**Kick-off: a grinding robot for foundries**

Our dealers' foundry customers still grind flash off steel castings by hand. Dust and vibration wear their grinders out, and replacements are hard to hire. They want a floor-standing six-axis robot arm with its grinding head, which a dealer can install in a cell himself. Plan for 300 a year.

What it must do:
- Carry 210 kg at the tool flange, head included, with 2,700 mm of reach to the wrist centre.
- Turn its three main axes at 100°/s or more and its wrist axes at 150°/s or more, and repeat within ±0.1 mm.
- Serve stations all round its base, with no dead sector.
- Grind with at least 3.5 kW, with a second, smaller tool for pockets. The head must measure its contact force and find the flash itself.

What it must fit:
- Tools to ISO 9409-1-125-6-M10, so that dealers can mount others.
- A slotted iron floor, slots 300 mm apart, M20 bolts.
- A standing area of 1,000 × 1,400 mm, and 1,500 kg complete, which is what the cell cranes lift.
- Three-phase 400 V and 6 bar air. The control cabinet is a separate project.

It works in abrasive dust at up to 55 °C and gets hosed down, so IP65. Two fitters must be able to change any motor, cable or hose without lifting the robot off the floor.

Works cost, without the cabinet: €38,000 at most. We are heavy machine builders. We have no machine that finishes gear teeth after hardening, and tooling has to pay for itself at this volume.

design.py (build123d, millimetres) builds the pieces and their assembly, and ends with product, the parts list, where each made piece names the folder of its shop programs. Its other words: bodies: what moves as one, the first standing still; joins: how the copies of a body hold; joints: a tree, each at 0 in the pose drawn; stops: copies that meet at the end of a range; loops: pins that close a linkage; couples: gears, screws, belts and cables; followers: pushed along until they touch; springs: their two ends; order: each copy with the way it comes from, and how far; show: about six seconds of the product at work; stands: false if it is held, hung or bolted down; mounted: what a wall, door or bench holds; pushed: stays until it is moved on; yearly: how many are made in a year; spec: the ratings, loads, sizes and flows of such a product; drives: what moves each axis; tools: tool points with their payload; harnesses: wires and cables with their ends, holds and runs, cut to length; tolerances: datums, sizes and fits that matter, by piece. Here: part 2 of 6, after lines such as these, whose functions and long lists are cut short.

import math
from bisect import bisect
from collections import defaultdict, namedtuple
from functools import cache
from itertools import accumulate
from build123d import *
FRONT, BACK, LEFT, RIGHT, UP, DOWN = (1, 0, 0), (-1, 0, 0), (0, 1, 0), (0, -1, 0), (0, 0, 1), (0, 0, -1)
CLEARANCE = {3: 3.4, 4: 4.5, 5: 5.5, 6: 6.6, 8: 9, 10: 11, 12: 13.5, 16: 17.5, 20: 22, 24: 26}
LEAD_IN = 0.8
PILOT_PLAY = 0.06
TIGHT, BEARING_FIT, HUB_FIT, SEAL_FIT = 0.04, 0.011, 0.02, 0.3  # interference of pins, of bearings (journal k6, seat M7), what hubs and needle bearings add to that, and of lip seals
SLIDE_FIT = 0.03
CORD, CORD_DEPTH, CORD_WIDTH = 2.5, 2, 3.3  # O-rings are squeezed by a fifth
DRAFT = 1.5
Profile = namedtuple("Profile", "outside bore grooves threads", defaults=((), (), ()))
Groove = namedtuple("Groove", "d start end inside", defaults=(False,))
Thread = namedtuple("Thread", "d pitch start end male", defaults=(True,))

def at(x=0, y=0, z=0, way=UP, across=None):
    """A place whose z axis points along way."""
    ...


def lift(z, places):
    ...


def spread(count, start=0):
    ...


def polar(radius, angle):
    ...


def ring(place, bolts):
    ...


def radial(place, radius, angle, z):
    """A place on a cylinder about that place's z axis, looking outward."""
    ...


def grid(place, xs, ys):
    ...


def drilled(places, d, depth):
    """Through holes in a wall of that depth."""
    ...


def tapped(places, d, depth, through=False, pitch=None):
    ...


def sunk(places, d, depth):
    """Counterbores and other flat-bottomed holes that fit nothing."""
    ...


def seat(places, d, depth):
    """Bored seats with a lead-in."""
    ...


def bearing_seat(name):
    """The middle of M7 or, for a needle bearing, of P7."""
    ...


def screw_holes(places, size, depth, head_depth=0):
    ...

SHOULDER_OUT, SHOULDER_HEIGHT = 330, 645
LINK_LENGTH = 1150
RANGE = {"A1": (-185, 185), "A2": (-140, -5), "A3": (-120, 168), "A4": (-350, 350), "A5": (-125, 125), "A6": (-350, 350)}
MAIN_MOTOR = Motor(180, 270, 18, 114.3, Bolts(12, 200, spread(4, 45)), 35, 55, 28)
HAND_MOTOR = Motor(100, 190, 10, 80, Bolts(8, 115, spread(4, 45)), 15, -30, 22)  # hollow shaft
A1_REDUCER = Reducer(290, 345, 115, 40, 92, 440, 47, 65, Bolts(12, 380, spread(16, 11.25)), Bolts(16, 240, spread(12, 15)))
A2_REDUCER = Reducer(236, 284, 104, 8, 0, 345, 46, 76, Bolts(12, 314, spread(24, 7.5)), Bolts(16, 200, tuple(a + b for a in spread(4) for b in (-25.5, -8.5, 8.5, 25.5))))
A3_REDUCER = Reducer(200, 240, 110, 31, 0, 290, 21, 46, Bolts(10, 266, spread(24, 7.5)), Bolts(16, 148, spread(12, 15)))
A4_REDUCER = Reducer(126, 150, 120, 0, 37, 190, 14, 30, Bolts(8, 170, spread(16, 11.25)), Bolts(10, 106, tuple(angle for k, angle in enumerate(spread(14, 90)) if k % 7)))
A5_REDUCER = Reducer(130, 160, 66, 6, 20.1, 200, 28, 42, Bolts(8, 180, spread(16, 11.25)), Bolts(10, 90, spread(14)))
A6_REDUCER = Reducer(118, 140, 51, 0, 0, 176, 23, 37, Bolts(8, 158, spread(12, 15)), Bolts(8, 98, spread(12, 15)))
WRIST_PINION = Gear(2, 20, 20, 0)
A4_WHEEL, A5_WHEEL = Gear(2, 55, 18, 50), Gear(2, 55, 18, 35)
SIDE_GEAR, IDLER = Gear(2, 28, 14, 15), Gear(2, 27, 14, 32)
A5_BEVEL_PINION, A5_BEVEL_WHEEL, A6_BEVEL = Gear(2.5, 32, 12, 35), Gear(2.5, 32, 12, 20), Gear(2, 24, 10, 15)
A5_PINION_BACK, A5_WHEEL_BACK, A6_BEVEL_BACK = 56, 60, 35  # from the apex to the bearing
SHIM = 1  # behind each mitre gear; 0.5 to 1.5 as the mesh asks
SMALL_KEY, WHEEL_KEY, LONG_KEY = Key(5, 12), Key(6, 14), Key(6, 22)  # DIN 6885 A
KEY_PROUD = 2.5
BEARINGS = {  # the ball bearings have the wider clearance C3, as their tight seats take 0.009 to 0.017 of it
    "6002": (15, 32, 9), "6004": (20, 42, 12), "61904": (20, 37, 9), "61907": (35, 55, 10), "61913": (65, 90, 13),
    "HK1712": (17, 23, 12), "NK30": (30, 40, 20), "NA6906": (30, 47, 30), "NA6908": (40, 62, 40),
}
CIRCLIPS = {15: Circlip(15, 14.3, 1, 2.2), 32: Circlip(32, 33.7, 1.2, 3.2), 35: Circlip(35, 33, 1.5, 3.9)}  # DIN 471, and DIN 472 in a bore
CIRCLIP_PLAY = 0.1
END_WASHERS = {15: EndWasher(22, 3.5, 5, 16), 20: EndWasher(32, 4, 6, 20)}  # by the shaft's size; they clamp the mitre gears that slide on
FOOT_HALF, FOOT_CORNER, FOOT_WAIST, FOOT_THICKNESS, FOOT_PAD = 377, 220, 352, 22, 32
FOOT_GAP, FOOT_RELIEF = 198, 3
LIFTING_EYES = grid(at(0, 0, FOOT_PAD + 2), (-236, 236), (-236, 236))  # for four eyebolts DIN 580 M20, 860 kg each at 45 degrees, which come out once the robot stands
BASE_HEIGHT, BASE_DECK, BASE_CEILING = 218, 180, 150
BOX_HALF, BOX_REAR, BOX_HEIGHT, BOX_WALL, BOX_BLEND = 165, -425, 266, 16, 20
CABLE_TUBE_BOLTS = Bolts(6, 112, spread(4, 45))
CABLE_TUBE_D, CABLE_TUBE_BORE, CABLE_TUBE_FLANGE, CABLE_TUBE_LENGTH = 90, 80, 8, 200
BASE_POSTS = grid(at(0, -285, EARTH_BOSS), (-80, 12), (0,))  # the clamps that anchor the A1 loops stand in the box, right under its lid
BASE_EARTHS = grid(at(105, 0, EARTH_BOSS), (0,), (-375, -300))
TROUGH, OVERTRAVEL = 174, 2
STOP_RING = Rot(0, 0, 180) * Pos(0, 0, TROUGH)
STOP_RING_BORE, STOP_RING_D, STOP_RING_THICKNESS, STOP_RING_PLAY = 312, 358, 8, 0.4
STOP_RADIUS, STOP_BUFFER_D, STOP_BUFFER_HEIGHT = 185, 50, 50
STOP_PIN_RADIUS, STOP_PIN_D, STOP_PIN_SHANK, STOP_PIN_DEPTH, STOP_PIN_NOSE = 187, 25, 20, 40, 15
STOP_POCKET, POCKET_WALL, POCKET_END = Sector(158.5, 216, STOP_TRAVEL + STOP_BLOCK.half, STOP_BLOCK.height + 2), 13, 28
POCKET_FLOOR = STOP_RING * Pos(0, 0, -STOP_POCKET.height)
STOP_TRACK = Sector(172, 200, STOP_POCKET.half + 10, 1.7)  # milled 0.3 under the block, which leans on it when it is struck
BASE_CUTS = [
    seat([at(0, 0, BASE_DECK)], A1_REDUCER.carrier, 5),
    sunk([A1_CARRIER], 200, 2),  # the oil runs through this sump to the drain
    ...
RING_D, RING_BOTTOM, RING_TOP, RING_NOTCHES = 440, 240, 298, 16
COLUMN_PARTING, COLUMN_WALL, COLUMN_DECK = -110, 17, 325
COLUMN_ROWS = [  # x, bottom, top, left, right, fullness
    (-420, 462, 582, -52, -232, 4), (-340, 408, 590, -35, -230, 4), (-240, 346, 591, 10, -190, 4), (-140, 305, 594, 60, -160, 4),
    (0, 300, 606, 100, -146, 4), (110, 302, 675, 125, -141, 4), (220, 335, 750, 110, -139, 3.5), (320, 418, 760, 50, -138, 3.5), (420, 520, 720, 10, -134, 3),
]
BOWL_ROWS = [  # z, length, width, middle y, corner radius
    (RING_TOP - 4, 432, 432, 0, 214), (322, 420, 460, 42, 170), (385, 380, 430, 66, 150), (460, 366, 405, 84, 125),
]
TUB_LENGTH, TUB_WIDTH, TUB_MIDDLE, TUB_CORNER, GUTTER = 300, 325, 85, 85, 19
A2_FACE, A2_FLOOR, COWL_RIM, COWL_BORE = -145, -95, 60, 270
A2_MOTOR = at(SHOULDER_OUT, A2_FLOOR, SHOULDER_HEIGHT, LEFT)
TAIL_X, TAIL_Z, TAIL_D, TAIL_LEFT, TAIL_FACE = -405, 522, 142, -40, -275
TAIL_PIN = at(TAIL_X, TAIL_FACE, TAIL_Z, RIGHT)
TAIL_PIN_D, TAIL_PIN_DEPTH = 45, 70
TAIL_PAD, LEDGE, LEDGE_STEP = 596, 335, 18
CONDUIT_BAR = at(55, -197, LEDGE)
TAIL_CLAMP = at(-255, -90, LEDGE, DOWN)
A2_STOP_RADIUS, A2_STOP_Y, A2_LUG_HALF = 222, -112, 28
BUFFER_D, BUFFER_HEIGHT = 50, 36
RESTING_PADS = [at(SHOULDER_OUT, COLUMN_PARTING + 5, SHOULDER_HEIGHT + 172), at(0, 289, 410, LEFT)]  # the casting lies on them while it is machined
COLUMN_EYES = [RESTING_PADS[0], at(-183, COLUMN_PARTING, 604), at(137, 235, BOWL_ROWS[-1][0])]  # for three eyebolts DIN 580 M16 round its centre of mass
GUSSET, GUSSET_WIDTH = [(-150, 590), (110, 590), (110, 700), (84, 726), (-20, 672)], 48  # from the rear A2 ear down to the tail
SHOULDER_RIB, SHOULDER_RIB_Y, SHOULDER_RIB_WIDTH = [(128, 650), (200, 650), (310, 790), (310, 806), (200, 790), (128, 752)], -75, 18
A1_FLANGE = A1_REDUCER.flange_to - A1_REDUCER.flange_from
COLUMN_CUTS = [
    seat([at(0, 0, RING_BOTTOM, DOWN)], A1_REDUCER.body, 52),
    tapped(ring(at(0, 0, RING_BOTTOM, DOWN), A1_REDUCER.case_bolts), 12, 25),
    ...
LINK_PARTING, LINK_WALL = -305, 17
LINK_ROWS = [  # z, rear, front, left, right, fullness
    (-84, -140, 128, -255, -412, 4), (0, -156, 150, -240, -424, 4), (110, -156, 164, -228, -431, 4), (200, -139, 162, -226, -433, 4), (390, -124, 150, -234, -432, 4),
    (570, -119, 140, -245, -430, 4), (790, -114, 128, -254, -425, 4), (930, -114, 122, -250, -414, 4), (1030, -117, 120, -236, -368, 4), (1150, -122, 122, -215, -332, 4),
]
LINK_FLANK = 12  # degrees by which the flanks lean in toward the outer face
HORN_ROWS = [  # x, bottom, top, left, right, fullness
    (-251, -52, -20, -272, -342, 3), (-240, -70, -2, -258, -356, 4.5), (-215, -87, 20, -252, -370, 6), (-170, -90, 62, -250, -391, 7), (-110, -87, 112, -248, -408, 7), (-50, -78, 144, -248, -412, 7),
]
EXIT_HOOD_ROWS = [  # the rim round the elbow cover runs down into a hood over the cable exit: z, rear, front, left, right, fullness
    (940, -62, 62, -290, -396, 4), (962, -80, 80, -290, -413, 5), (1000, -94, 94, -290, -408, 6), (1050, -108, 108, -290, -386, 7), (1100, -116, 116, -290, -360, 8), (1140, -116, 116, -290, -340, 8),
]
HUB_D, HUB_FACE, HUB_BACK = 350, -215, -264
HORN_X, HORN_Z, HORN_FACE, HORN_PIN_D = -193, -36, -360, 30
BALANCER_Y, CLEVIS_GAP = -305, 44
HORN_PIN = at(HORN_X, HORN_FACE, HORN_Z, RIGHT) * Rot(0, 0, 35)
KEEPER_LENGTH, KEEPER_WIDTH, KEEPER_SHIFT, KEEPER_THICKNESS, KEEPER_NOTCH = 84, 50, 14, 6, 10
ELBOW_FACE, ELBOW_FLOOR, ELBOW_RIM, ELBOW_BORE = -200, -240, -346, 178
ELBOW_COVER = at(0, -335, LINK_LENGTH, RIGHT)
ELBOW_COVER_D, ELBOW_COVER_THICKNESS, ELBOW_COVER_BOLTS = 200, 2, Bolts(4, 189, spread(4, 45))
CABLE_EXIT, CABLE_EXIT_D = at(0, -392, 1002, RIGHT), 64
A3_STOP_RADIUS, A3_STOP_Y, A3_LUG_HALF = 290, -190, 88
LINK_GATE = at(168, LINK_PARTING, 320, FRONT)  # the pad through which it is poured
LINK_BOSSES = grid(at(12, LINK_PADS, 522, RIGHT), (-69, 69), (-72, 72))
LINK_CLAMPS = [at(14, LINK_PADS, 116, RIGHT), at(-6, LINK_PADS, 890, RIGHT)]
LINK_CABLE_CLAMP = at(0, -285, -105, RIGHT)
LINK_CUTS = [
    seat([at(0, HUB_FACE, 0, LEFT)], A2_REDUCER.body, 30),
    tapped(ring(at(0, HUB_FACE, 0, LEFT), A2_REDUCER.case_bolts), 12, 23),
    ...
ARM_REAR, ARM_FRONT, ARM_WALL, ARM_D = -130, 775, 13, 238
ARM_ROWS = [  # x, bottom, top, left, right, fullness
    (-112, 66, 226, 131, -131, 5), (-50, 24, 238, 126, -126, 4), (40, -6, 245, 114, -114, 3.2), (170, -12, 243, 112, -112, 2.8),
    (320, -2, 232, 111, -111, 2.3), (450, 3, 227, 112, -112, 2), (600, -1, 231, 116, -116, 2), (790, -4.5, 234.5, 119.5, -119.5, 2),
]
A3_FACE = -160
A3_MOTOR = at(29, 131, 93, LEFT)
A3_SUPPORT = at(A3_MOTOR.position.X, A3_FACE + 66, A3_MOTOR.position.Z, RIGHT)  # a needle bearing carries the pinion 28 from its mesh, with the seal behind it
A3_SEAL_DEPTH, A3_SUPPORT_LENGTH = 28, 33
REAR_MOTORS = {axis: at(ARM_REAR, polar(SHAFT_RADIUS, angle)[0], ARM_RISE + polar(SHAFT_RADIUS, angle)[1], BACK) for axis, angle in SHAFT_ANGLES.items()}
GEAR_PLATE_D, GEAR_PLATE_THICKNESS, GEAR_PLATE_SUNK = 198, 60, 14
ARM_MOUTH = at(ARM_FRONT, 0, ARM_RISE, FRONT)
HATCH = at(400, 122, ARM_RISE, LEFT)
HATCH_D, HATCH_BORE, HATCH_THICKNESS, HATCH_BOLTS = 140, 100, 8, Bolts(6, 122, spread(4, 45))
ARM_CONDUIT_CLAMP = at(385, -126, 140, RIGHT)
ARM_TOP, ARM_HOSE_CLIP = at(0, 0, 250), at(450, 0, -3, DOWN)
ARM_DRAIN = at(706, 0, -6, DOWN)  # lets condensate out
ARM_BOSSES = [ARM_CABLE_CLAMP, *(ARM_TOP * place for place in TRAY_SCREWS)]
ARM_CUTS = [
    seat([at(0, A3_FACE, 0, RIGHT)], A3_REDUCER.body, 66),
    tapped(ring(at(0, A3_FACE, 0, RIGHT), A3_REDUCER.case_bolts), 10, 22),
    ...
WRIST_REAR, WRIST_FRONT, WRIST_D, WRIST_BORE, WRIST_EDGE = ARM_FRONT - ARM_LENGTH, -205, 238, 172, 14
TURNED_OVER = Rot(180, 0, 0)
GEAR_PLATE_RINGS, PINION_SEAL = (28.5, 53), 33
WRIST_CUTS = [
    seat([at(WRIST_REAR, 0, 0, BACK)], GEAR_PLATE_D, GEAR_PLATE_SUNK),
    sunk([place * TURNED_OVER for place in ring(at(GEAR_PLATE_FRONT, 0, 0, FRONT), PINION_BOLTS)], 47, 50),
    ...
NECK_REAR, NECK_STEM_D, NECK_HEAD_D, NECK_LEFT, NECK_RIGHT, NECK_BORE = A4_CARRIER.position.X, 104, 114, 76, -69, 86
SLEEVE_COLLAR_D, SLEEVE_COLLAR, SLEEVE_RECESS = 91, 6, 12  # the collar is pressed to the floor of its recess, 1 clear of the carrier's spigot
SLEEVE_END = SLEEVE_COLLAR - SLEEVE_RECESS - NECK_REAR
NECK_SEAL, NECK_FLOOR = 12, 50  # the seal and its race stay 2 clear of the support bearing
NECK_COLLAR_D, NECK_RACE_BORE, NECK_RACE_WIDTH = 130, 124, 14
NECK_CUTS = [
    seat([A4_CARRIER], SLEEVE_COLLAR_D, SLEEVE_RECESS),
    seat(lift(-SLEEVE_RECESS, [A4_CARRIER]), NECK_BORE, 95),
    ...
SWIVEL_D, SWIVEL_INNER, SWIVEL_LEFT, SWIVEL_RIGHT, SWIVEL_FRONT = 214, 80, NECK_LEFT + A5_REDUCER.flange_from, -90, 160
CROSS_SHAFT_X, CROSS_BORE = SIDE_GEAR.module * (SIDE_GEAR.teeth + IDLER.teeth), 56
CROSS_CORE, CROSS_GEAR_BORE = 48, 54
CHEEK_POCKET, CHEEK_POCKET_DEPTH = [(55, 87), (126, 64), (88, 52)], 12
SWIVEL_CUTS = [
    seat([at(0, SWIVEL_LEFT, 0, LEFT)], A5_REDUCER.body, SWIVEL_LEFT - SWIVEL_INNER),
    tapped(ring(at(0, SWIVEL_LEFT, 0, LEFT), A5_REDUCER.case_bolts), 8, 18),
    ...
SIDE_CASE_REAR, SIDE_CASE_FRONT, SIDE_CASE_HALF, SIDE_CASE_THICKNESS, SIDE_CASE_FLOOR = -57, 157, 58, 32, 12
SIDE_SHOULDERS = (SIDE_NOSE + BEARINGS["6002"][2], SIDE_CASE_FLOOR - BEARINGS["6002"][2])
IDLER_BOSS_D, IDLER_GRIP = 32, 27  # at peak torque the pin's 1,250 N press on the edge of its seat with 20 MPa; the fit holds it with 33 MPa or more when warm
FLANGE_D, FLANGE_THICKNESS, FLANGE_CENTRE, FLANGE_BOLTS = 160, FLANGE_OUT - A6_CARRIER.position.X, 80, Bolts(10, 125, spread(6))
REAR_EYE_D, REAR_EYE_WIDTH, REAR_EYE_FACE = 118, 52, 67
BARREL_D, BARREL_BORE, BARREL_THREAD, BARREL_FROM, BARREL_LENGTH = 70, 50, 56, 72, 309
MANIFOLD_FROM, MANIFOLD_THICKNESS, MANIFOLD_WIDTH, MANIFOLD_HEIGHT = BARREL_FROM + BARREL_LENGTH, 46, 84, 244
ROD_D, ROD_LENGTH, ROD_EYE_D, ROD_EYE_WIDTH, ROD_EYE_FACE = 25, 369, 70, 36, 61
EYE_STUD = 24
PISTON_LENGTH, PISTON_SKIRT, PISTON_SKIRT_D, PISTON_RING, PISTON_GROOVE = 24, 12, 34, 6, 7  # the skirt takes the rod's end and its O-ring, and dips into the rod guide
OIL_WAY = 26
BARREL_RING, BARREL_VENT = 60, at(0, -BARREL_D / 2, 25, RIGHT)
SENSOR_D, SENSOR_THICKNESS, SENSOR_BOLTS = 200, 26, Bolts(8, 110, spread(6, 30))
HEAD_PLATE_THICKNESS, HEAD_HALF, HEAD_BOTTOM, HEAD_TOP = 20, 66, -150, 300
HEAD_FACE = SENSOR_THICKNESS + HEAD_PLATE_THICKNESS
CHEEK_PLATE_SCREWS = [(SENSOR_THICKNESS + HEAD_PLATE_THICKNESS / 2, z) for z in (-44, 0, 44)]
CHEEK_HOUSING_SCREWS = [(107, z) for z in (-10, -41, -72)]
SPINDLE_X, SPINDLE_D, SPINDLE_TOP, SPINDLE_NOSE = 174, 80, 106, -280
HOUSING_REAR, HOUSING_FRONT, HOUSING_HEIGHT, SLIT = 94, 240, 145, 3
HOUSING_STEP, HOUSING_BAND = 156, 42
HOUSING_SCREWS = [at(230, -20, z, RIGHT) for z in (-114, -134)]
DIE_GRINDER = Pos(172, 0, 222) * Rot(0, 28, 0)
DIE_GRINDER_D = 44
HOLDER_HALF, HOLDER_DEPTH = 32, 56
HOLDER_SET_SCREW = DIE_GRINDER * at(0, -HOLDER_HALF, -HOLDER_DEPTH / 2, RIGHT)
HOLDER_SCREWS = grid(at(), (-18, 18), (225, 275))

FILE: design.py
SADDLE_REAR, SADDLE_FRONT, SADDLE_HALF, SADDLE_HEIGHT, SADDLE_FOOT = -50, -14, 22, 50, 18  # it backs the die grinder against the grinding force
SADDLE_SCREWS = grid(at(), (-38,), (-11, 11))
SADDLE_CUTS = screw_holes(lift(SADDLE_HEIGHT, SADDLE_SCREWS), 6, SADDLE_HEIGHT, SADDLE_HEIGHT - SADDLE_FOOT)
SCANNER_SCREWS = grid(at(), (-30, 30), (-135, -110))
VALVE_SCREWS = grid(at(), (-26, 26), (100,))
# The wrist's conduit ends on a bracket that is clamped round the tool flange, so that its pull bypasses the force sensor. The flange's zero pin stands in its notch
BRACKET_D, BRACKET_THICKNESS, BRACKET_WIDTH, BRACKET_REACH, BRACKET_ANGLE, BRACKET_EAR, BRACKET_TOP, BRACKET_NOTCH = 184, 15, 36, 268, 21, 28, 114, 20
BRACKET = Pos(0, 0, 1 - FLANGE_THICKNESS)
BRACKET_SCREW = at(-BRACKET_EAR, 104, BRACKET_THICKNESS / 2, BACK)
HEAD_CLAMP = at(*polar(BRACKET_REACH, BRACKET_ANGLE), BRACKET_THICKNESS)
BRACKET_CUTS = [
    seat([at(0, 0, BRACKET_THICKNESS)], FLANGE_D, BRACKET_THICKNESS),
    tapped([HEAD_CLAMP], 12, BRACKET_THICKNESS, through=True),
    drilled([BRACKET_SCREW], CLEARANCE[8], BRACKET_EAR - SLIT / 2),
    tapped(lift(-BRACKET_EAR - SLIT / 2, [BRACKET_SCREW]), 8, BRACKET_EAR - SLIT / 2, through=True),
]
HEAD_PLATE_CUTS = [
    *screw_holes(lift(HEAD_PLATE_THICKNESS, ring(at(), SENSOR_BOLTS)), 8, HEAD_PLATE_THICKNESS, 9),
    *screw_holes(lift(HEAD_PLATE_THICKNESS, HOLDER_SCREWS + SCANNER_SCREWS), 6, HEAD_PLATE_THICKNESS),
    seat([at(0, 0, HEAD_PLATE_THICKNESS)], 50, HEAD_PLATE_THICKNESS),
    tapped(lift(HEAD_PLATE_THICKNESS, VALVE_SCREWS), 6, 12),
    tapped([at(way[0] * HEAD_HALF, z, HEAD_PLATE_THICKNESS / 2, way) for way in (FRONT, BACK) for _, z in CHEEK_PLATE_SCREWS], 8, 14),
]
HOLDER_CUTS = [
    seat([DIE_GRINDER], DIE_GRINDER_D, HOLDER_DEPTH),
    tapped([HOLDER_SET_SCREW], 8, 12, through=True),
    tapped([at(HEAD_FACE, 0, 0, FRONT) * place * TURNED_OVER for place in HOLDER_SCREWS], 6, 12),
    tapped([DIE_GRINDER * place for place in SADDLE_SCREWS], 6, 14),
]
HOUSING_CUTS = [
    seat([at(SPINDLE_X, 0, -HOUSING_HEIGHT, DOWN)], SPINDLE_D, HOUSING_BAND),
    tapped([at(x, way[1] * HEAD_HALF, z, way) for way in (LEFT, RIGHT) for x, z in CHEEK_HOUSING_SCREWS], 8, 16),
    drilled(HOUSING_SCREWS, CLEARANCE[8], 20 - SLIT / 2),
    tapped(lift(-20 - SLIT / 2, HOUSING_SCREWS), 8, 20 - SLIT / 2, through=True),
]


# ---- Sketches and bodies that several pieces use


def half_section(*corners):
    """The sketch to revolve about z, through corners (diameter, z)."""
    with BuildSketch(Plane.XZ) as sketch:
        Polygon(*[(d / 2, z) for d, z in corners], align=None)
    return sketch.sketch


def turned(*corners):
    with BuildPart() as body:
        revolve(half_section(*corners), Axis.Z)
    return body.part


def boss(place, d, depth, stock=0, taper=3):
    """A cast boss whose face lies at the place; it widens toward its root."""
    slope = 2 * math.tan(math.radians(taper))
    return place * turned((0, stock), (d - slope * stock, stock), (d + slope * depth, -depth), (0, -depth))


def pad(place, length, width, depth, stock=0, corner=12, taper=3):
    """A cast pad with round corners whose face lies at the place."""
    grown = (depth + stock) * math.tan(math.radians(taper))
    with BuildPart() as body:
        with BuildSketch(Plane.XY.offset(stock)):
            RectangleRounded(length, width, corner)
        with BuildSketch(Plane.XY.offset(-depth)):
            RectangleRounded(length + 2 * grown, width + 2 * grown, corner + grown)
        loft()
    return place * body.part


def rod(place, d, start, end):
    return place * turned((0, start), (d, start), (d, end), (0, end))


def cutters(cuts):
    """What the holes and seats take away."""
    tools = []
    for cut in cuts:
        widest = cut.d + 2 * LEAD_IN if cut.kind == "seat" else cut.countersink
        mouth = [(widest, 0), (cut.d, (cut.d - widest) / 2)] if widest else [(cut.d, 0)]
        floor = [(0, -cut.depth)]
        if cut.drilled:
            core = cut.d - cut.pitch
            floor = [(core, -cut.depth), (core, -cut.drilled), (0, -cut.drilled - core / 2 / math.tan(math.radians(cut.point / 2)))]
        tool = turned((0, 0), *mouth, (cut.d, -cut.depth), *floor)
        tools += [place * tool for place in cut.places]
    return tools


def cross_section(row, along, parting, flank):
    """A link's outline at one row: two superelliptic halves that lean in from the parting."""
    station, low, high, left, right, fullness = row
    middle, half, edges = (low + high) / 2, (high - low) / 2, []
    lengthwise, across = (Vector(FRONT), Vector(UP)) if along == "x" else (Vector(UP), Vector(FRONT))
    for depth, angle in ((left - parting, max(DRAFT, flank / 1.6)), (right - parting, flank)):
        lean = abs(depth) * math.tan(math.radians(angle))
        fine = []
        for k in range(401):
            cos, sin = polar(1, k * 180 / 400)
            rise = sin ** (2 / fullness) if 0 < k < 400 else 0
            out = (half - lean * rise) * math.copysign(abs(cos) ** (2 / fullness), cos)
            fine.append(lengthwise * station + across * (middle + out) + Vector(0, parting + depth * rise, 0))
        run = [0, *accumulate((b - a).length for a, b in zip(fine, fine[1:]))]
        spots = [(bisect(run, s) - 1, s) for s in (run[-1] * k / 12 for k in range(1, 12))]
        points = [fine[0], *(fine[i] + (fine[i + 1] - fine[i]) * ((s - run[i]) / (run[i + 1] - run[i])) for i, s in spots), fine[-1]]
        ends = [(across * -lean + Vector(0, way * depth, 0)).normalized() * (run[-1] / 12) for way in (1, -1)]
        edges.append(Edge.make_spline(points, ends, parameters=list(range(13)), scale=False))
    return Wire(edges)


def evened(rows, count=18):
    """Rows at even steps, on curves through the given ones that never overshoot."""
    steps = [math.hypot(b[0] - a[0], max(abs(v - u) for u, v in zip(a[1:5], b[1:5]))) for a, b in zip(rows, rows[1:])]
    rates = [[(v - u) / h for u, v in zip(a, b)] for a, b, h in zip(rows, rows[1:], steps)]
    slopes = [rates[0], *([2 * p * q / (p + q) if p * q > 0 else 0 for p, q in zip(a, b)] for a, b in zip(rates, rates[1:])), rates[-1]]
    starts, out = [0, *accumulate(steps)], []
    for i in range(count):
        s = i * starts[-1] / (count - 1)
        k = min(bisect(starts, s), len(steps)) - 1
        t, h = (s - starts[k]) / steps[k], steps[k]
        weights = (1 + 2 * t) * (1 - t) ** 2, t * t * (3 - 2 * t), t * (1 - t) ** 2 * h, t * t * (t - 1) * h
        out.append([sum(w * v for w, v in zip(weights, values)) for values in zip(rows[k], rows[k + 1], slopes[k], slopes[k + 1])])
    return out


def hull(rows, along, parting, wall=0, flank=DRAFT):
    """The smooth body through the rows or, with a wall, the room inside it."""
    rows = [(s, low + wall, high - wall, left - wall, right + wall, n) for s, low, high, left, right, n in rows]
    return Solid.make_loft([cross_section(row, along, parting, flank) for row in evened(rows)])


def sector(size, beyond=0):
    """A piece of a ring, even about x. Its ends are radial, or lie that far beyond."""
    ends = [Rot(0, 0, side * size.half) * Pos(radius, side * beyond) for side in (-1, 1) for radius in (size.inner / 2, 2 * size.outer)[::-side]]
    with BuildSketch() as outline:
        Circle(size.outer)
        Circle(size.inner, mode=Mode.SUBTRACT)
        Polygon(*[end.position for end in ends], align=None, mode=Mode.INTERSECT)
    return outline.sketch


def slab(x0, x1, y0, y1, z0, z1):
    return Solid.make_box(x1 - x0, y1 - y0, z1 - z0, Plane((x0, y0, z0)))


# ---- Castings. A skin is the outside and a room is what the core leaves free; stock is the machining allowance.


def pocket_outline():
    with BuildSketch() as outline:
        add(sector(STOP_POCKET, STOP_BUFFER_HEIGHT - 0.4))
        fillet(outline.vertices().filter_by(lambda corner: abs(corner.Y) > 1), 6)
    return outline.sketch


def pocket_wall_outline(z):
    with BuildSketch() as outline:
        add(sector(STOP_POCKET._replace(inner=STOP_POCKET.inner - POCKET_WALL, outer=STOP_POCKET.outer + POCKET_WALL), STOP_BUFFER_HEIGHT + POCKET_END))
        fillet(outline.vertices().filter_by(lambda corner: abs(corner.Y) > 1), 12)
    return STOP_RING * Pos(0, 0, z - TROUGH) * outline.sketch


def base_skin(stock=0):
    quarter = [(FOOT_WAIST, -125), (FOOT_WAIST, 125), (FOOT_HALF, FOOT_CORNER - 25), (FOOT_HALF, FOOT_CORNER), (FOOT_CORNER, FOOT_HALF), (FOOT_CORNER - 25, FOOT_HALF)]
    with BuildPart() as skin:
        with BuildSketch(Plane.XY.offset(FOOT_RELIEF)) as foot:
            Polygon(*[Vector(corner).rotate(Axis.Z, angle) for angle in spread(4) for corner in quarter], align=None)
            fillet(foot.vertices(), 25)
        extrude(amount=FOOT_THICKNESS - FOOT_RELIEF, taper=DRAFT)
        with BuildSketch(Plane.XY.offset(FOOT_RELIEF)) as feet:  # it stands on its four corners
            with PolarLocations(0, 4):
                Polygon((FOOT_HALF - 6, FOOT_GAP), (FOOT_HALF - 6, FOOT_CORNER - 3), (FOOT_CORNER - 3, FOOT_HALF - 6), (FOOT_GAP, FOOT_HALF - 6), (FOOT_GAP, FOOT_GAP), align=None)
            fillet(feet.vertices(), 8)
        extrude(amount=-FOOT_RELIEF - stock, taper=10)
        with BuildSketch(Plane.XZ):
            with BuildLine():
                flare = Spline((335, FOOT_THICKNESS - 2), (262, 46), (227, 100), (214, 170), tangents=((-1, 0.15), (-0.042, 1)))
                Polyline(flare @ 1, (212, BASE_HEIGHT), (0, BASE_HEIGHT), (0, FOOT_THICKNESS - 2), flare @ 0)
            make_face()
        revolve(axis=Axis.Z)
        with BuildSketch(Plane.XZ.offset(-BOX_REAR + stock)):  # connector box
            Polygon((-BOX_HALF - 5, FOOT_RELIEF), (BOX_HALF + 5, FOOT_RELIEF), (BOX_HALF - 1, BOX_HEIGHT + stock), (1 - BOX_HALF, BOX_HEIGHT + stock), align=None)
        extrude(amount=BOX_REAR - stock + 100)
        flanks = skin.edges().filter_by(lambda edge: BOX_HALF - 2 < abs(edge.center().X) < BOX_HALF + 6 and edge.center().Y > -FOOT_HALF)
        fillet(flanks.filter_by_position(Axis.Z, FOOT_THICKNESS - 1, BASE_HEIGHT - 1), BOX_BLEND)
        add([pad(Rot(0, 0, angle) * Pos(372, 0, FOOT_PAD + 2), 84, 190, 16, corner=28) for angle in spread(4, 45)])
        add([boss(place, 50, 16, taper=10) for place in LIFTING_EYES])
        extrude(pocket_wall_outline(BASE_HEIGHT), BASE_HEIGHT - 60, dir=DOWN, taper=-DRAFT)
        add(turned((0, BASE_HEIGHT), (RING_D + 14, BASE_HEIGHT), (RING_D + 18, 280), (0, 280)), mode=Mode.SUBTRACT)
        add(turned((0, BASE_DECK + stock), (316 - stock / 3, BASE_DECK + stock), (318, TROUGH), (403, TROUGH), (407, BASE_HEIGHT), (0, BASE_HEIGHT)), mode=Mode.SUBTRACT)
        extrude(POCKET_FLOOR * pocket_outline(), BASE_HEIGHT - POCKET_FLOOR.position.Z, dir=UP, taper=-DRAFT, mode=Mode.SUBTRACT)
        extrude(POCKET_FLOOR * sector(STOP_TRACK), STOP_TRACK.height + stock, dir=UP)
    return skin.part


def base_room(stock=0):
    inside = BOX_HALF - BOX_WALL - 3
    with BuildPart() as room:
        add(slab(-inside, inside, BOX_REAR - 40, -170, FOOT_THICKNESS + 2, BOX_HEIGHT + 30))
        add(turned((0, 0), (540, 0), (444, 104), (440, 190), (RING_D + 34, 210), (RING_D + 34, 300), (0, 300)), mode=Mode.SUBTRACT)
        with BuildSketch(Plane.XZ.offset(100)):  # cable way
            with Locations((0, 84)):
                RectangleRounded(220, 112, 25)
        extrude(amount=170)
        with BuildSketch(Plane.XZ):
            with BuildLine():
                flare = Spline((262, 12), (226, 52), (204, 104), (196, BASE_CEILING - 8))
                Polyline(flare @ 1, (184, BASE_CEILING + 4), (137, BASE_CEILING + 4), (135 - stock / 4, BASE_CEILING - stock), (0, BASE_CEILING - stock), (0, -30), (264, -30), flare @ 0)
            make_face()
        revolve(axis=Axis.Z)
        add(rod(at(), CABLE_TUBE_D - 10, 100, 230))
        add([boss(place, 26, 8, taper=10) for place in BASE_EARTHS] + [boss(place, 32, 8, taper=10) for place in BASE_POSTS], mode=Mode.SUBTRACT)
        extrude(pocket_wall_outline(POCKET_FLOOR.position.Z - POCKET_WALL), BASE_HEIGHT - POCKET_FLOOR.position.Z + POCKET_WALL, dir=UP, taper=-DRAFT, mode=Mode.SUBTRACT)
    return room.part


@cache
def make_base_frame():
    with BuildPart() as base:
        add(base_skin())
        add([base_room(), STOP_RING * make_ring(STOP_RING_BORE - STOP_RING_PLAY, STOP_RING_D, STOP_RING_THICKNESS)], mode=Mode.SUBTRACT)
        add(cutters(BASE_CUTS), mode=Mode.SUBTRACT)
    return base.part


def column_skin(stock=0):
    shoulder = at(SHOULDER_OUT, 0, SHOULDER_HEIGHT, LEFT)
    with BuildPart() as skin:
        add(turned((0, RING_BOTTOM - stock), (RING_D, RING_BOTTOM - stock), (RING_D, RING_TOP - 5), (RING_D - 6, RING_TOP), (0, RING_TOP)))
        with BuildSketch(Plane.XY.offset(RING_BOTTOM - stock)):
            with PolarLocations(RING_D / 2, RING_NOTCHES):
                RectangleRounded(30, 33, 6)
        extrude(amount=36 + stock, mode=Mode.SUBTRACT)
        for z, length, width, middle, corner in BOWL_ROWS:
            with BuildSketch(Plane((0, middle, z))):
                RectangleRounded(length, width, corner)
        loft()
        add(hull(COLUMN_ROWS, "x", COLUMN_PARTING))
        with BuildSketch(Plane(shoulder * Rot(90, 0, 0))) as barrel:
            Polygon((0, A2_FACE - stock), (168, A2_FACE - stock), (170, COLUMN_PARTING - 3), (170, COLUMN_PARTING + 3), (152, COWL_RIM), (0, COWL_RIM), align=None)
            fillet(barrel.vertices().group_by(Axis.Y)[-1].sort_by(Axis.X)[-1], 10)
        revolve(axis=Axis(shoulder.position, LEFT))
        add(at(TAIL_X, 0, TAIL_Z, LEFT) * turned((0, TAIL_FACE - stock), (104, TAIL_FACE - stock), (108, -252), (TAIL_D - 8, -242), (TAIL_D, COLUMN_PARTING - 3), (TAIL_D - 4, TAIL_LEFT - 12), (TAIL_D - 26, TAIL_LEFT), (0, TAIL_LEFT)))
        add(pad(at(-330, -145, TAIL_PAD), 196, 122, 34, stock, corner=16))
        add(pad(CONDUIT_BAR * Pos(0, 22, 3), 66, 84, 43))
        add(boss(TAIL_CLAMP, 30, 40, stock))
        add([pad(place, 64, 64, 16, taper=12) for place in RESTING_PADS])
        add(boss(COLUMN_EYES[1], 42, 24, taper=8))
        with BuildSketch(Plane.XZ.offset(-COLUMN_PARTING)):
            Polygon(*GUSSET, align=None)
        extrude(amount=GUSSET_WIDTH / 2, both=True, taper=DRAFT)
        with BuildSketch(Plane.XZ.offset(-SHOULDER_RIB_Y)):
            Polygon(*SHOULDER_RIB, align=None)
        extrude(amount=-SHOULDER_RIB_WIDTH, taper=DRAFT)
        for limit, side in zip(RANGE["A2"], (-1, 1)):  # ears that the A2 buffers meet
            lean = Pos(SHOULDER_OUT, 0, SHOULDER_HEIGHT) * Rot(0, 90 + limit + side * OVERTRAVEL, 0)
            face = side * (A2_LUG_HALF + BUFFER_HEIGHT)
            with BuildSketch(Plane(lean * at(0, COLUMN_PARTING, 0, RIGHT))) as ear:
                Polygon(*[(face, 130), (face + side * 92, 50), (face + side * 46, A2_STOP_RADIUS + 28), (face, A2_STOP_RADIUS + 28)][::side], align=None)
                fillet(ear.vertices().group_by(Axis.Y)[-1], 10)
            extrude(amount=30, both=True, taper=DRAFT)
    return skin.part


def column_room(stock=0):
    with BuildPart() as room:
        add(hull(COLUMN_ROWS[:-1], "x", COLUMN_PARTING, COLUMN_WALL))
        add(slab(TAIL_X + 10, 290, -300, 300, COLUMN_DECK + 12, 800), mode=Mode.INTERSECT)
        add([rod(A2_MOTOR, 330, -100, 300), slab(-410, -215, -300, 300, TAIL_PAD - 30, 700), rod(TAIL_PIN, 96, -TAIL_PIN_DEPTH - 16, 0), rod(COLUMN_EYES[1], 56, -46, 0)], mode=Mode.SUBTRACT)
        add([rod(TAIL_PIN, 92, TAIL_FACE - TAIL_LEFT + 22, -TAIL_PIN_DEPTH - 20), rod(TAIL_PIN, TAIL_PIN_D - 8, 2 - TAIL_PIN_DEPTH, 50)])
        with BuildSketch(Plane((0, TUB_MIDDLE, COLUMN_DECK + stock))):
            RectangleRounded(TUB_LENGTH, TUB_WIDTH, TUB_CORNER)
        extrude(amount=400)
        with BuildSketch(Plane((0, TUB_MIDDLE, COLUMN_DECK - 2))):  # gutter round the machined deck
            RectangleRounded(TUB_LENGTH, TUB_WIDTH, TUB_CORNER)
            offset(amount=-GUTTER, mode=Mode.SUBTRACT)
        extrude(amount=2 + stock)
        add(A2_MOTOR * turned((0, stock), (COWL_BORE - 2 * GUTTER, stock), (COWL_BORE - 2 * GUTTER, -2), (COWL_BORE, -2), (COWL_BORE + 12, 240), (0, 240)))
        add(at(0, 0, RING_BOTTOM) * turned((0, -30), (A1_REDUCER.body - 8, -30), (A1_REDUCER.body - 8, 48), (84, 48), (84, 100), (0, 100)))
    return room.part


@cache
def make_rotating_column():
    with BuildPart() as column:
        add(column_skin())
        add(column_room(), mode=Mode.SUBTRACT)
        add(CONDUIT_BAR * slab(-135, 40, -30, LEDGE_STEP, 0, 12), mode=Mode.SUBTRACT)
        add(cutters(COLUMN_CUTS), mode=Mode.SUBTRACT)
    return column.part


def link_skin(stock=0):
    with BuildPart() as skin:
        add(hull(LINK_ROWS, "z", LINK_PARTING, flank=LINK_FLANK))
        add(hull(HORN_ROWS, "x", LINK_PARTING + 4))
        add(hull(EXIT_HOOD_ROWS, "z", LINK_PARTING, flank=LINK_FLANK))
        add(at(way=LEFT) * turned((0, HUB_FACE + stock), (HUB_D - 3, HUB_FACE + stock), (HUB_D, HUB_BACK + 8), (HUB_D - 16, HUB_BACK), (0, HUB_BACK)))
        with BuildSketch(Plane.XY.offset(LINK_LENGTH)) as head:
            Polygon((0, ELBOW_RIM), (126, ELBOW_RIM), (136, LINK_PARTING - 3), (133, ELBOW_FACE + stock), (0, ELBOW_FACE + stock), align=None)
            fillet(head.vertices().group_by(Axis.Y)[0].sort_by(Axis.X)[-1], 16)
        revolve(axis=Axis((0, 0, LINK_LENGTH), LEFT))
        add([boss(place, 26, 30, stock, 10) for place in LINK_BOSSES] + [boss(place, 44, 30, stock, 20) for place in LINK_CLAMPS])
        add([boss(CABLE_EXIT, 80, 46, stock, 6), boss(LINK_CABLE_CLAMP, 32, 30, 1), boss(LINK_GATE, 40, 14, stock, 15)])
        add(pad(at(0, A2_STOP_Y + 30, A2_STOP_RADIUS, LEFT), 2 * A2_LUG_HALF + 3, 72, 155, corner=8, taper=DRAFT))
        add(pad(at(0, A3_STOP_Y + 30, LINK_LENGTH - A3_STOP_RADIUS, LEFT), 2 * A3_LUG_HALF + 3, 70, 105, corner=8, taper=DRAFT))
    return skin.part


def link_room(stock=0):
    with BuildPart() as room:
        add(hull([(-126, *LINK_ROWS[0][1:]), *LINK_ROWS[1:-1]], "z", LINK_PARTING, LINK_WALL, LINK_FLANK))
        add([rod(at(way=LEFT), HUB_D + 10, HUB_BACK - 2, 0), slab(-300, -92, -500, 0, -200, 60)], mode=Mode.SUBTRACT)
        add(rod(CABLE_EXIT, CABLE_EXIT_D - 6, -80, 70))
        add(boss(LINK_CABLE_CLAMP, 30, 40), mode=Mode.SUBTRACT)
        cover = -ELBOW_COVER.position.Y + stock
        add(at(0, 0, LINK_LENGTH, RIGHT) * turned((0, 3 - ELBOW_FLOOR), (ELBOW_BORE - 2, 3 - ELBOW_FLOOR), (ELBOW_BORE, cover), (ELBOW_COVER_D + 3, cover), (ELBOW_COVER_D + 3, -ELBOW_RIM - 5), (ELBOW_COVER_D + 12, 462), (0, 462)))
        with BuildSketch(Plane(at(HORN_X, BALANCER_Y, HORN_Z, RIGHT))) as clevis:
            Polygon((-110, -110), (90, -110), (38, 44), (-25, 125), (-110, 125), align=None)
            fillet(clevis.vertices().sort_by(Axis.X)[-2], 50)
        extrude(amount=CLEVIS_GAP / 2, both=True)
        add(rod(at(0, HUB_FACE, 0, LEFT), A2_REDUCER.body - 8, -26, 30))
    return room.part


def keeper_outline(play=0):
    with BuildSketch() as outline:
        with Locations((KEEPER_SHIFT, 0)):
            SlotOverall(KEEPER_LENGTH + 2 * play, KEEPER_WIDTH + 2 * play)
    return outline.sketch


@cache
def make_link_arm():
    with BuildPart() as link:
        add(link_skin())
        add(link_room(), mode=Mode.SUBTRACT)
        extrude(HORN_PIN * keeper_outline(4), 60, mode=Mode.SUBTRACT)
        add(rod(CABLE_EXIT, 84, 0, 40), mode=Mode.SUBTRACT)
        add(cutters(LINK_CUTS), mode=Mode.SUBTRACT)
    return link.part

def arm_skin(stock=0):
    with BuildPart() as skin:
        add(hull(ARM_ROWS, "x", 0))
        add(pad(at(ARM_REAR, 0, REAR_MOTORS["A4"].position.Z, BACK), 270, 162, 26, stock, corner=22, taper=0))
        split(bisect_by=Plane(ARM_MOUTH).offset(stock), keep=Keep.BOTTOM)
        add(rod(at(0, A3_FACE, 0, RIGHT), A3_REDUCER.flange, -40, stock))
        for y, z, d in ((A3_FACE + 40, 0, A3_REDUCER.flange), (-82, 4, 276), (-45, 30, 220), (-8, 70, 150)):
            with BuildSketch(Plane(at(0, y, z, RIGHT, UP))):
                Circle(d / 2)
        loft()
        add(pad(A3_MOTOR, MAIN_MOTOR.side + 4, MAIN_MOTOR.side + 4, 70, stock, corner=24, taper=DRAFT))
        add([boss(HATCH, HATCH_D, 45, stock), boss(ARM_CONDUIT_CLAMP, 40, 30, stock, 10), boss(ARM_HOSE_CLIP, 26, 16, 0, 10), boss(ARM_DRAIN, 30, 10, 2, 10)])
        add([boss(place, 34, 30, stock, 10) for place in ARM_BOSSES])
        faces = [Rot(0, 0, 180 + limit + side * OVERTRAVEL) * Pos(A3_STOP_RADIUS, side * (A3_LUG_HALF + BUFFER_HEIGHT)) for limit, side in zip(RANGE["A3"], (-1, 1))]
        with BuildSketch(Plane.XZ.offset(26 - A3_STOP_Y)) as block:  # the block that the A3 buffers meet
            Polygon(*[(face * Pos(x, 0)).position for face, x in ((faces[0], 34), (faces[0], -34), (faces[1], -34), (faces[1], 34))], align=None)
            fillet(block.vertices(), 8)
        extrude(amount=150, dir=LEFT, taper=-1)
    return skin.part


def arm_room(stock=0):
    with BuildPart() as room:
        add(hull(ARM_ROWS, "x", 0, ARM_WALL))
        add(slab(ARM_REAR + 25, ARM_FRONT - 45, -200, 200, -100, 300), mode=Mode.INTERSECT)
        add([rod(at(0, A3_FACE, 0, RIGHT), 268, -80, 0), rod(A3_SUPPORT, 60, -A3_SUPPORT_LENGTH, 0), pad(A3_MOTOR, 180, 180, 32, corner=24, taper=0)], mode=Mode.SUBTRACT)
        add([rod(ARM_MOUTH, GEAR_PLATE_D - 8, -60, 40), rod(HATCH, HATCH_BORE, -60, 40), rod(A3_MOTOR, 90, -50, 40)])
        add([rod(place, 60, -40, 40) for place in REAR_MOTORS.values()])
        add(rod(at(0, A3_FACE, 0, RIGHT), A3_REDUCER.body - 8, -62, 40))
    return room.part


@cache
def make_arm():
    with BuildPart() as arm:
        add(arm_skin())
        add(arm_room(), mode=Mode.SUBTRACT)
        add(cutters(ARM_CUTS), mode=Mode.SUBTRACT)
    return arm.part


def wrist_skin(stock=0):
    with BuildPart() as skin:
        add(rod(at(way=FRONT), WRIST_D, WRIST_REAR - stock, WRIST_FRONT + stock))
    return skin.part


def wrist_room():
    neck = A4_REDUCER.body - 8
    return at(way=FRONT) * turned((0, WRIST_REAR - 40), (WRIST_BORE, WRIST_REAR - 40), (WRIST_BORE, WRIST_FRONT - 42), (neck, WRIST_FRONT - 27), (neck, WRIST_FRONT + 40), (0, WRIST_FRONT + 40))


@cache
def make_wrist_body():
    with BuildPart() as body:
        add(wrist_skin())
        fillet(body.edges().sort_by(Axis.X)[-1], WRIST_EDGE)
        add(wrist_room(), mode=Mode.SUBTRACT)
        add(cutters(WRIST_CUTS), mode=Mode.SUBTRACT)
    return body.part


def neck_skin(stock=0):
    with BuildPart() as skin:
        add(at(way=FRONT, across=UP) * turned((0, NECK_REAR - stock), (NECK_COLLAR_D, NECK_REAR - stock), (NECK_COLLAR_D, NECK_REAR + 25), (NECK_STEM_D, NECK_REAR + 35), (NECK_STEM_D, 0), (0, 0)))
        add(at(way=LEFT) * turned((0, NECK_RIGHT - stock), (NECK_HEAD_D - 3, NECK_RIGHT - stock), (NECK_HEAD_D, 0), (NECK_HEAD_D - 4, NECK_LEFT + stock), (0, NECK_LEFT + stock)))
    return skin.part


def neck_room():
    with BuildPart() as room:
        add(at(way=FRONT) * turned((0, NECK_REAR - 40), (NECK_BORE - 6, NECK_REAR - 40), (NECK_BORE - 6, -74), (NECK_BORE + 3, -70), (NECK_BORE + 3, -20), (0, -20)))
        add(at(way=LEFT) * turned((0, NECK_RIGHT - 40), (NECK_BORE - 6, NECK_RIGHT - 40), (NECK_BORE - 6, NECK_FLOOR), (0, NECK_FLOOR)))
    return room.part


@cache
def make_wrist_neck():
    with BuildPart() as neck:
        add(neck_skin())
        add([neck_room(), at(NECK_REAR, 0, 0, FRONT) * make_ring(NECK_RACE_BORE, NECK_COLLAR_D + 2, NECK_RACE_WIDTH)], mode=Mode.SUBTRACT)
        add(cutters(NECK_CUTS), mode=Mode.SUBTRACT)
    return neck.part


def swivel_skin(stock=0):
    with BuildPart() as skin:
        with BuildSketch(Plane.XZ.offset(-SWIVEL_INNER)) as cheek:
            Circle(SWIVEL_D / 2)
            Polygon(polar(SWIVEL_D / 2, -72), (SWIVEL_FRONT - 3, -SIDE_CASE_HALF - 3), (SWIVEL_FRONT - 3, SIDE_CASE_HALF + 3), polar(SWIVEL_D / 2, 72), align=None)
            fillet(cheek.vertices().group_by(Axis.X)[-1], 14)
        extrude(amount=SWIVEL_INNER - SWIVEL_LEFT - stock)
        with BuildSketch(Plane.XZ.offset(-SWIVEL_INNER)) as bridge:
            Polygon((75, -12), (107, -SIDE_CASE_HALF), (SWIVEL_FRONT - 5, -SIDE_CASE_HALF), (SWIVEL_FRONT - 5, SIDE_CASE_HALF), (107, SIDE_CASE_HALF), (75, 12), align=None)
            fillet(bridge.vertices(), 12)
        extrude(amount=SWIVEL_INNER - SWIVEL_RIGHT + stock)
        add(at(way=FRONT) * turned((0, 106), (108, 106), (A6_REDUCER.flange, 131), (A6_REDUCER.flange, SWIVEL_FRONT + stock), (0, SWIVEL_FRONT + stock)))
    return skin.part


def swivel_room():
    with BuildPart() as room:
        add(rod(at(CROSS_SHAFT_X, 0, 0, RIGHT), CROSS_CORE, -60, 40 - SWIVEL_RIGHT))
        with BuildSketch(Plane.XZ.offset(-SWIVEL_INNER)) as pockets:
            Polygon(*CHEEK_POCKET[::-1], align=None)
            fillet(pockets.vertices(), 3)
            mirror(about=Plane.XZ)
        extrude(amount=CHEEK_POCKET_DEPTH, dir=LEFT)
        add(at(way=FRONT) * turned((0, CROSS_SHAFT_X + 4), (CROSS_BORE + 2, CROSS_SHAFT_X + 4), (CROSS_BORE + 2, SWIVEL_FRONT - 11), (A6_REDUCER.body - 8, SWIVEL_FRONT - 11), (A6_REDUCER.body - 8, SWIVEL_FRONT + 40), (0, SWIVEL_FRONT + 40)))
    return room.part


@cache
def make_swivel_housing():
    with BuildPart() as swivel:
        add(swivel_skin())
        add(swivel_room(), mode=Mode.SUBTRACT)
        add(cutters(SWIVEL_CUTS), mode=Mode.SUBTRACT)
    return swivel.part


# ---- Turned pieces: corners (diameter, z) of the outside and of the bore, both with z rising

GLAND_FRONT = MANIFOLD_FROM + MANIFOLD_THICKNESS + 14
GLAND_RINGS = (MANIFOLD_FROM + 9, MANIFOLD_FROM + 39)
ROD_END = -ROD_EYE_FACE - ROD_LENGTH
ROD_TIP = ROD_END - PISTON_LENGTH + 1
PINION_FROM = {"A4": GEAR_PLATE_THICKNESS + 26, "A5": GEAR_PLATE_THICKNESS + 5}
A5_WHEEL_FROM, A4_WHEEL_FROM, SIDE_GEAR_FROM = 407, 211, 14
IDLER_LIP = 2
IDLER_BEARING = SIDE_GEAR_FROM + IDLER_LIP
IDLER_CIRCLIPS = IDLER_BEARING + BEARINGS["6002"][2]
SIDE_CIRCLIP = SIDE_GEAR_FROM + SIDE_GEAR.width
A5_TUBE_CIRCLIPS = (SLEEVE_END, A5_WHEEL_FROM - CIRCLIPS[35].thickness, A5_WHEEL_FROM + A5_WHEEL.width)
A6_SHAFT_FROM, A6_SHAFT_TO = 20, 519
CONNECTING_SHAFT_LENGTH, CONNECTING_SHAFT_D, CONNECTING_END_D, COUPLING_LENGTH = 779, 28, 20 + BEARING_FIT, 60
TUBE_RING = 12
ROD_SEAL = GLAND_FRONT - 20  # the oil presses the rod seal against this shoulder


def steps(start, *lengths):
    """Corners of a stepped profile: where it starts, then (diameter, where that ends)."""
    starts = [start, *(end for _, end in lengths)]
    return [corner for (d, end), z in zip(lengths, starts) for corner in ((d, z), (d, end))]


def circlip_groove(d, start):
    clip = CIRCLIPS[d]
    return Groove(clip.groove, start, start + clip.thickness + CIRCLIP_PLAY, clip.groove > d)


def end_thread(gear, z, way=DOWN):
    """For the screw of that gear's end washer."""
    washer = END_WASHERS[gear.bore]
    return tapped([at(0, 0, z, way)], washer.screw, washer.length - 3)


CABLE_TUBE = Profile(steps(-CABLE_TUBE_FLANGE, (128, 0), (CABLE_TUBE_D - PILOT_PLAY, CABLE_TUBE_LENGTH)), steps(-CABLE_TUBE_FLANGE, (CABLE_TUBE_BORE, CABLE_TUBE_LENGTH)),
                     [Groove(CABLE_TUBE_D - 2 * CORD_DEPTH, TUBE_RING - CORD_WIDTH / 2, TUBE_RING + CORD_WIDTH / 2)])
TAIL_PIN_PROFILE = Profile(steps(-TAIL_PIN_DEPTH, (TAIL_PIN_D + 0.06, 0), (54, 3), (50, 10), (BEARINGS["NA6908"][0] + BEARING_FIT, 50)))
TAIL_CAP = Profile([*steps(50, (50, 57), (104, 62)), (98, 65)], [(13.5, 50), (13.5, 58.3), (26.9, 65)])
HORN_PIN_PROFILE = Profile(steps(-98, (HORN_PIN_D + BEARING_FIT, 0)))
THRUST_COLLAR = Profile(steps(15.2, (BEARINGS["NA6906"][1] + TIGHT, ROD_EYE_WIDTH / 2), (60, CLEVIS_GAP / 2 - 1)), steps(15.2, (37, 19.2), (HORN_PIN_D + 0.4, CLEVIS_GAP / 2 - 1)))
STOP_PIN_PROFILE = Profile(steps(-STOP_PIN_DEPTH, (STOP_PIN_SHANK + TIGHT, 0), (STOP_PIN_D - SLIDE_FIT, A1_FLANGE - 0.5), (STOP_PIN_SHANK - SLIDE_FIT, A1_FLANGE + STOP_PIN_NOSE)))  # it also clocks the reducer's case
BARREL = Profile(steps(0, (BARREL_D, BARREL_LENGTH)), steps(0, (BARREL_THREAD, 27), (BARREL_BORE, BARREL_LENGTH - 27), (BARREL_THREAD, BARREL_LENGTH)),
                 [Groove(57, 23, 27, True), Groove(57, BARREL_LENGTH - 27, BARREL_LENGTH - 23, True)],
                 [Thread(BARREL_THREAD, 2, 0, 23, False), Thread(BARREL_THREAD, 2, BARREL_LENGTH, BARREL_LENGTH - 23, False)])
REAR_PLUG = Profile(steps(REAR_EYE_FACE - EYE_STUD, (20, REAR_EYE_FACE), (BARREL_D, BARREL_FROM), (BARREL_THREAD, BARREL_FROM + 20)), [],
                    [Groove(17.7, REAR_EYE_FACE - 3, REAR_EYE_FACE), Groove(53, BARREL_FROM, BARREL_FROM + 4)],
                    [Thread(20, 1.5, REAR_EYE_FACE - EYE_STUD, REAR_EYE_FACE - 3), Thread(BARREL_THREAD, 2, BARREL_FROM + 20, BARREL_FROM + 4)])
GLAND = Profile(steps(MANIFOLD_FROM - 22, (BARREL_THREAD, MANIFOLD_FROM + 1), (BARREL_THREAD + 2 - PILOT_PLAY, GLAND_FRONT - 14), (BARREL_D, GLAND_FRONT)),
                steps(MANIFOLD_FROM - 22, (PISTON_SKIRT_D + 8, MANIFOLD_FROM - 5), (ROD_D + 8, ROD_SEAL), (ROD_D + 0.08, GLAND_FRONT - 7), (35, GLAND_FRONT)),
                [Groove(53, MANIFOLD_FROM - 3, MANIFOLD_FROM + 1), Groove(50, MANIFOLD_FROM + OIL_WAY - 6, MANIFOLD_FROM + OIL_WAY + 6), *(Groove(53.2, z - 2, z + 2) for z in GLAND_RINGS)],
                [Thread(BARREL_THREAD, 2, MANIFOLD_FROM - 22, MANIFOLD_FROM - 3)])
PISTON_ROD = Profile(steps(ROD_TIP, (20, ROD_END), (ROD_D, -ROD_EYE_FACE), (20, EYE_STUD - ROD_EYE_FACE)), [],
                     [Groove(17.7, ROD_END - 3, ROD_END), Groove(17.7, -ROD_EYE_FACE, 3 - ROD_EYE_FACE),
                      Groove(ROD_D - 2 * CORD_DEPTH, ROD_END + PISTON_RING - CORD_WIDTH / 2, ROD_END + PISTON_RING + CORD_WIDTH / 2)],
                     [Thread(20, 1.5, ROD_TIP, ROD_END - 3), Thread(20, 1.5, EYE_STUD - ROD_EYE_FACE, 3 - ROD_EYE_FACE)])
PISTON = Profile(steps(-PISTON_LENGTH, (BARREL_BORE - 0.1, 0), (PISTON_SKIRT_D, PISTON_SKIRT)), steps(-PISTON_LENGTH, (20, 0), (ROD_D + PILOT_PLAY, PISTON_SKIRT)),
                 [Groove(40, -(PISTON_LENGTH + PISTON_GROOVE) / 2, -(PISTON_LENGTH - PISTON_GROOVE) / 2)], [Thread(20, 1.5, -PISTON_LENGTH, 0, False)])
NOSE_CAP_PROFILE = Profile([(199, -16), (199, 8), (157, 24)], steps(-16, (A4_REDUCER.flange + 0.1, 0), (185, 9), (150, 24)))
A5_COVER = Profile([(SWIVEL_D, 0), (SWIVEL_D, 22), (196, 37), (164, 45)], steps(0, (A5_REDUCER.flange + 0.4, 16), (196, 25), (A5_REDUCER.body + 0.1, 39)))
PINION_SHAFTS = {axis: Profile(steps(-31, (20 + BEARING_FIT, GEAR_PLATE_THICKNESS), (25, start), (44, start + WRIST_PINION.width))) for axis, start in PINION_FROM.items()}
A5_TUBE = Profile(steps(36, (35 + BEARING_FIT, 441)), steps(36, (bearing_seat("HK1712"), 50), (20, 441)), [circlip_groove(35, z) for z in A5_TUBE_CIRCLIPS])
A6_SHAFT = Profile(steps(A6_SHAFT_FROM, (A6_BEVEL.bore + BEARING_FIT, A6_BEVEL_BACK - SHIM), (BEARINGS["HK1712"][0], A6_SHAFT_TO - 32), (HAND_MOTOR.shaft, A6_SHAFT_TO)))
CONNECTING_SHAFT = Profile(steps(0, (CONNECTING_END_D, 29), (CONNECTING_SHAFT_D, CONNECTING_SHAFT_LENGTH - 29), (CONNECTING_END_D, CONNECTING_SHAFT_LENGTH)))
SIDE_SHAFT = Profile(steps(SWIVEL_RIGHT + A6_SHAFT_FROM, (15 + BEARING_FIT, SIDE_SHOULDERS[0]), (19, SIDE_SHOULDERS[1]), (15 + BEARING_FIT, SIDE_CIRCLIP + 2.5)), [], [circlip_groove(15, SIDE_CIRCLIP)])
IDLER_PIN = Profile(steps(SIDE_CASE_FLOOR - IDLER_GRIP, (15 + TIGHT, SIDE_CASE_FLOOR), (20, IDLER_BEARING), (15 - BEARING_FIT, SIDE_CASE_THICKNESS - 1)), [], [circlip_groove(15, IDLER_CIRCLIPS)])  # g6 under the standing inner ring
BEARING_SLEEVE = Profile(steps(A5_PINION_BACK, (NECK_BORE - 6, 70), (NECK_BORE - PILOT_PLAY, SLEEVE_END - SLEEVE_COLLAR), (SLEEVE_COLLAR_D + TIGHT, SLEEVE_END)),
                         steps(A5_PINION_BACK, (bearing_seat("61907"), A5_PINION_BACK + 10), (50, SLEEVE_END - 10), (bearing_seat("61907"), SLEEVE_END)))
GEAR_PLATE_PROFILE = Profile(steps(0, (GEAR_PLATE_D - 2 * PILOT_PLAY, GEAR_PLATE_THICKNESS)), [], [Groove(GEAR_PLATE_D - 3, z - 1.5, z + 1.5) for z in GEAR_PLATE_RINGS])
TOOL_FLANGE = Profile(steps(-FLANGE_THICKNESS, (FLANGE_D, 0)), steps(-FLANGE_THICKNESS, (FLANGE_CENTRE, 0)))

CABLE_TUBE_CUTS = [drilled(ring(at(0, 0, -CABLE_TUBE_FLANGE, DOWN), CABLE_TUBE_BOLTS), CLEARANCE[6], CABLE_TUBE_FLANGE)]
TAIL_PIN_CUTS = [tapped([at(0, 0, 50)], 12, 24)]
TAIL_CAP_CUTS = [tapped([at(0, -38, 65)], 6, 8, through=True)]  # for a jacking screw
HORN_PIN_CUTS = [tapped([at()], 8, 16)]
A6_SHAFT_CUTS = [end_thread(A6_BEVEL, A6_SHAFT_FROM), tapped([at(0, 0, A6_SHAFT_TO)], 6, 15)]
SIDE_SHAFT_CUTS = [end_thread(A6_BEVEL, SWIVEL_RIGHT + A6_SHAFT_FROM)]
BARREL_CUTS = [tapped([BARREL_VENT], 5, 12, through=True)]  # vents the room behind the piston
GLAND_CUTS = [drilled([at(0, 26, MANIFOLD_FROM + OIL_WAY, LEFT)], 8, 52), sunk(grid(at(0, 0, GLAND_FRONT), (-27, 27), (0,)), 6, 7)]


def rim_places(d, z):
    return [radial(at(), d / 2, angle, z) for angle in spread(4)]


NOSE_CAP_CUTS = [drilled(rim_places(199, -8), CLEARANCE[4], 9)]
A5_COVER_CUTS = [drilled(rim_places(SWIVEL_D, 8), CLEARANCE[4], 9)]

# Keys: (key, shaft diameter, z of its middle)
PINION_SHAFT_KEYS = [(LONG_KEY, 20, -17)]
CONNECTING_SHAFT_KEYS = [(LONG_KEY, 20, 14), (LONG_KEY, 20, CONNECTING_SHAFT_LENGTH - 14)]
A5_TUBE_KEYS = [(WHEEL_KEY, 35, 46), (WHEEL_KEY, 35, A5_WHEEL_FROM + 9)]
A4_INPUT_KEY, A5_INPUT_KEY, A6_INPUT_KEY = (WHEEL_KEY, A4_WHEEL.bore, 220), (LONG_KEY, A5_BEVEL_WHEEL.bore, -28.5), (SMALL_KEY, A6_BEVEL.bore, 60)
A6_SHAFT_KEYS = [(SMALL_KEY, 15, 27), (SMALL_KEY, 15, A6_SHAFT_TO - 12)]
SIDE_SHAFT_KEYS = [(SMALL_KEY, 15, SWIVEL_RIGHT + 27.5), (SMALL_KEY, 15, SIDE_GEAR_FROM + 7)]


def chamfered(corners, side, through=True, size=0.6):
    """The corners with each square outer edge broken; side is 1 on an outside and -1 in a bore."""
    away = -side * 1000
    chain = [(away, corners[0][1]), *corners, (away if through else 0, corners[-1][1])]
    out = []
    for before, (d, z), after in zip(chain, chain[1:], chain[2:]):
        if before[1] == z and after[0] == d and side * (d - before[0]) > 3.5 * size:
            out += [(d - 2 * side * size, z), (d, z + size)]
        elif after[1] == z and before[0] == d and side * (d - after[0]) > 3.5 * size:
            out += [(d, z - size), (d - 2 * side * size, z)]
        else:
            out.append((d, z))
    return out


def lathe_section(profile):
    """The half section of a turned piece, with its chamfers and grooves."""
    start, end = profile.outside[0][1], profile.outside[-1][1]
    if not profile.bore:
        inside = [(0, start), (0, end)]
    elif profile.bore[-1][1] == end:
        inside = chamfered(profile.bore, -1)
    else:
        inside = [*chamfered(profile.bore, -1, through=False), (0, profile.bore[-1][1]), (0, end)]
    with BuildSketch(Plane.XZ) as section:
        Polygon(*[(d / 2, z) for d, z in chamfered(profile.outside, 1) + inside[::-1]], align=None)
        for groove in profile.grooves:
            with Locations((groove.d / 2, groove.start)):
                Rectangle(groove.d / 2, groove.end - groove.start, align=(Align.MAX if groove.inside else Align.MIN, Align.MIN), mode=Mode.SUBTRACT)
    return section.sketch


def key_place(key, d, z):
    return at(d / 2 + KEY_PROUD - key.width, 0, z, FRONT, UP)


def turned_piece(profile, cuts=(), keys=()):
    with BuildPart() as piece:
        revolve(lathe_section(profile), Axis.Z)
        if cuts:
            add(cutters(cuts), mode=Mode.SUBTRACT)
        for key, d, z in keys:
            add(key_place(key, d, z) * make_key(key), mode=Mode.SUBTRACT)
    return piece.part


def make_cable_tube():
    return turned_piece(CABLE_TUBE, CABLE_TUBE_CUTS)


def make_tail_pin():
    return turned_piece(TAIL_PIN_PROFILE, TAIL_PIN_CUTS)


def make_tail_cap():
    return turned_piece(TAIL_CAP, TAIL_CAP_CUTS)


def make_stop_pin():
    return turned_piece(STOP_PIN_PROFILE)


def make_horn_pin():
    return turned_piece(HORN_PIN_PROFILE, HORN_PIN_CUTS)


@cache
def make_thrust_collar():
    """The face that is parted off has no chamfers."""
    outside, bore = [[*chamfered(corners, side)[:-2], corners[-1]] for corners, side in ((THRUST_COLLAR.outside, 1), (THRUST_COLLAR.bore, -1))]
    return turned(*outside, *bore[::-1])


def make_cylinder_barrel():
    return turned_piece(BARREL, BARREL_CUTS)


def make_cylinder_end():
    return turned_piece(REAR_PLUG)
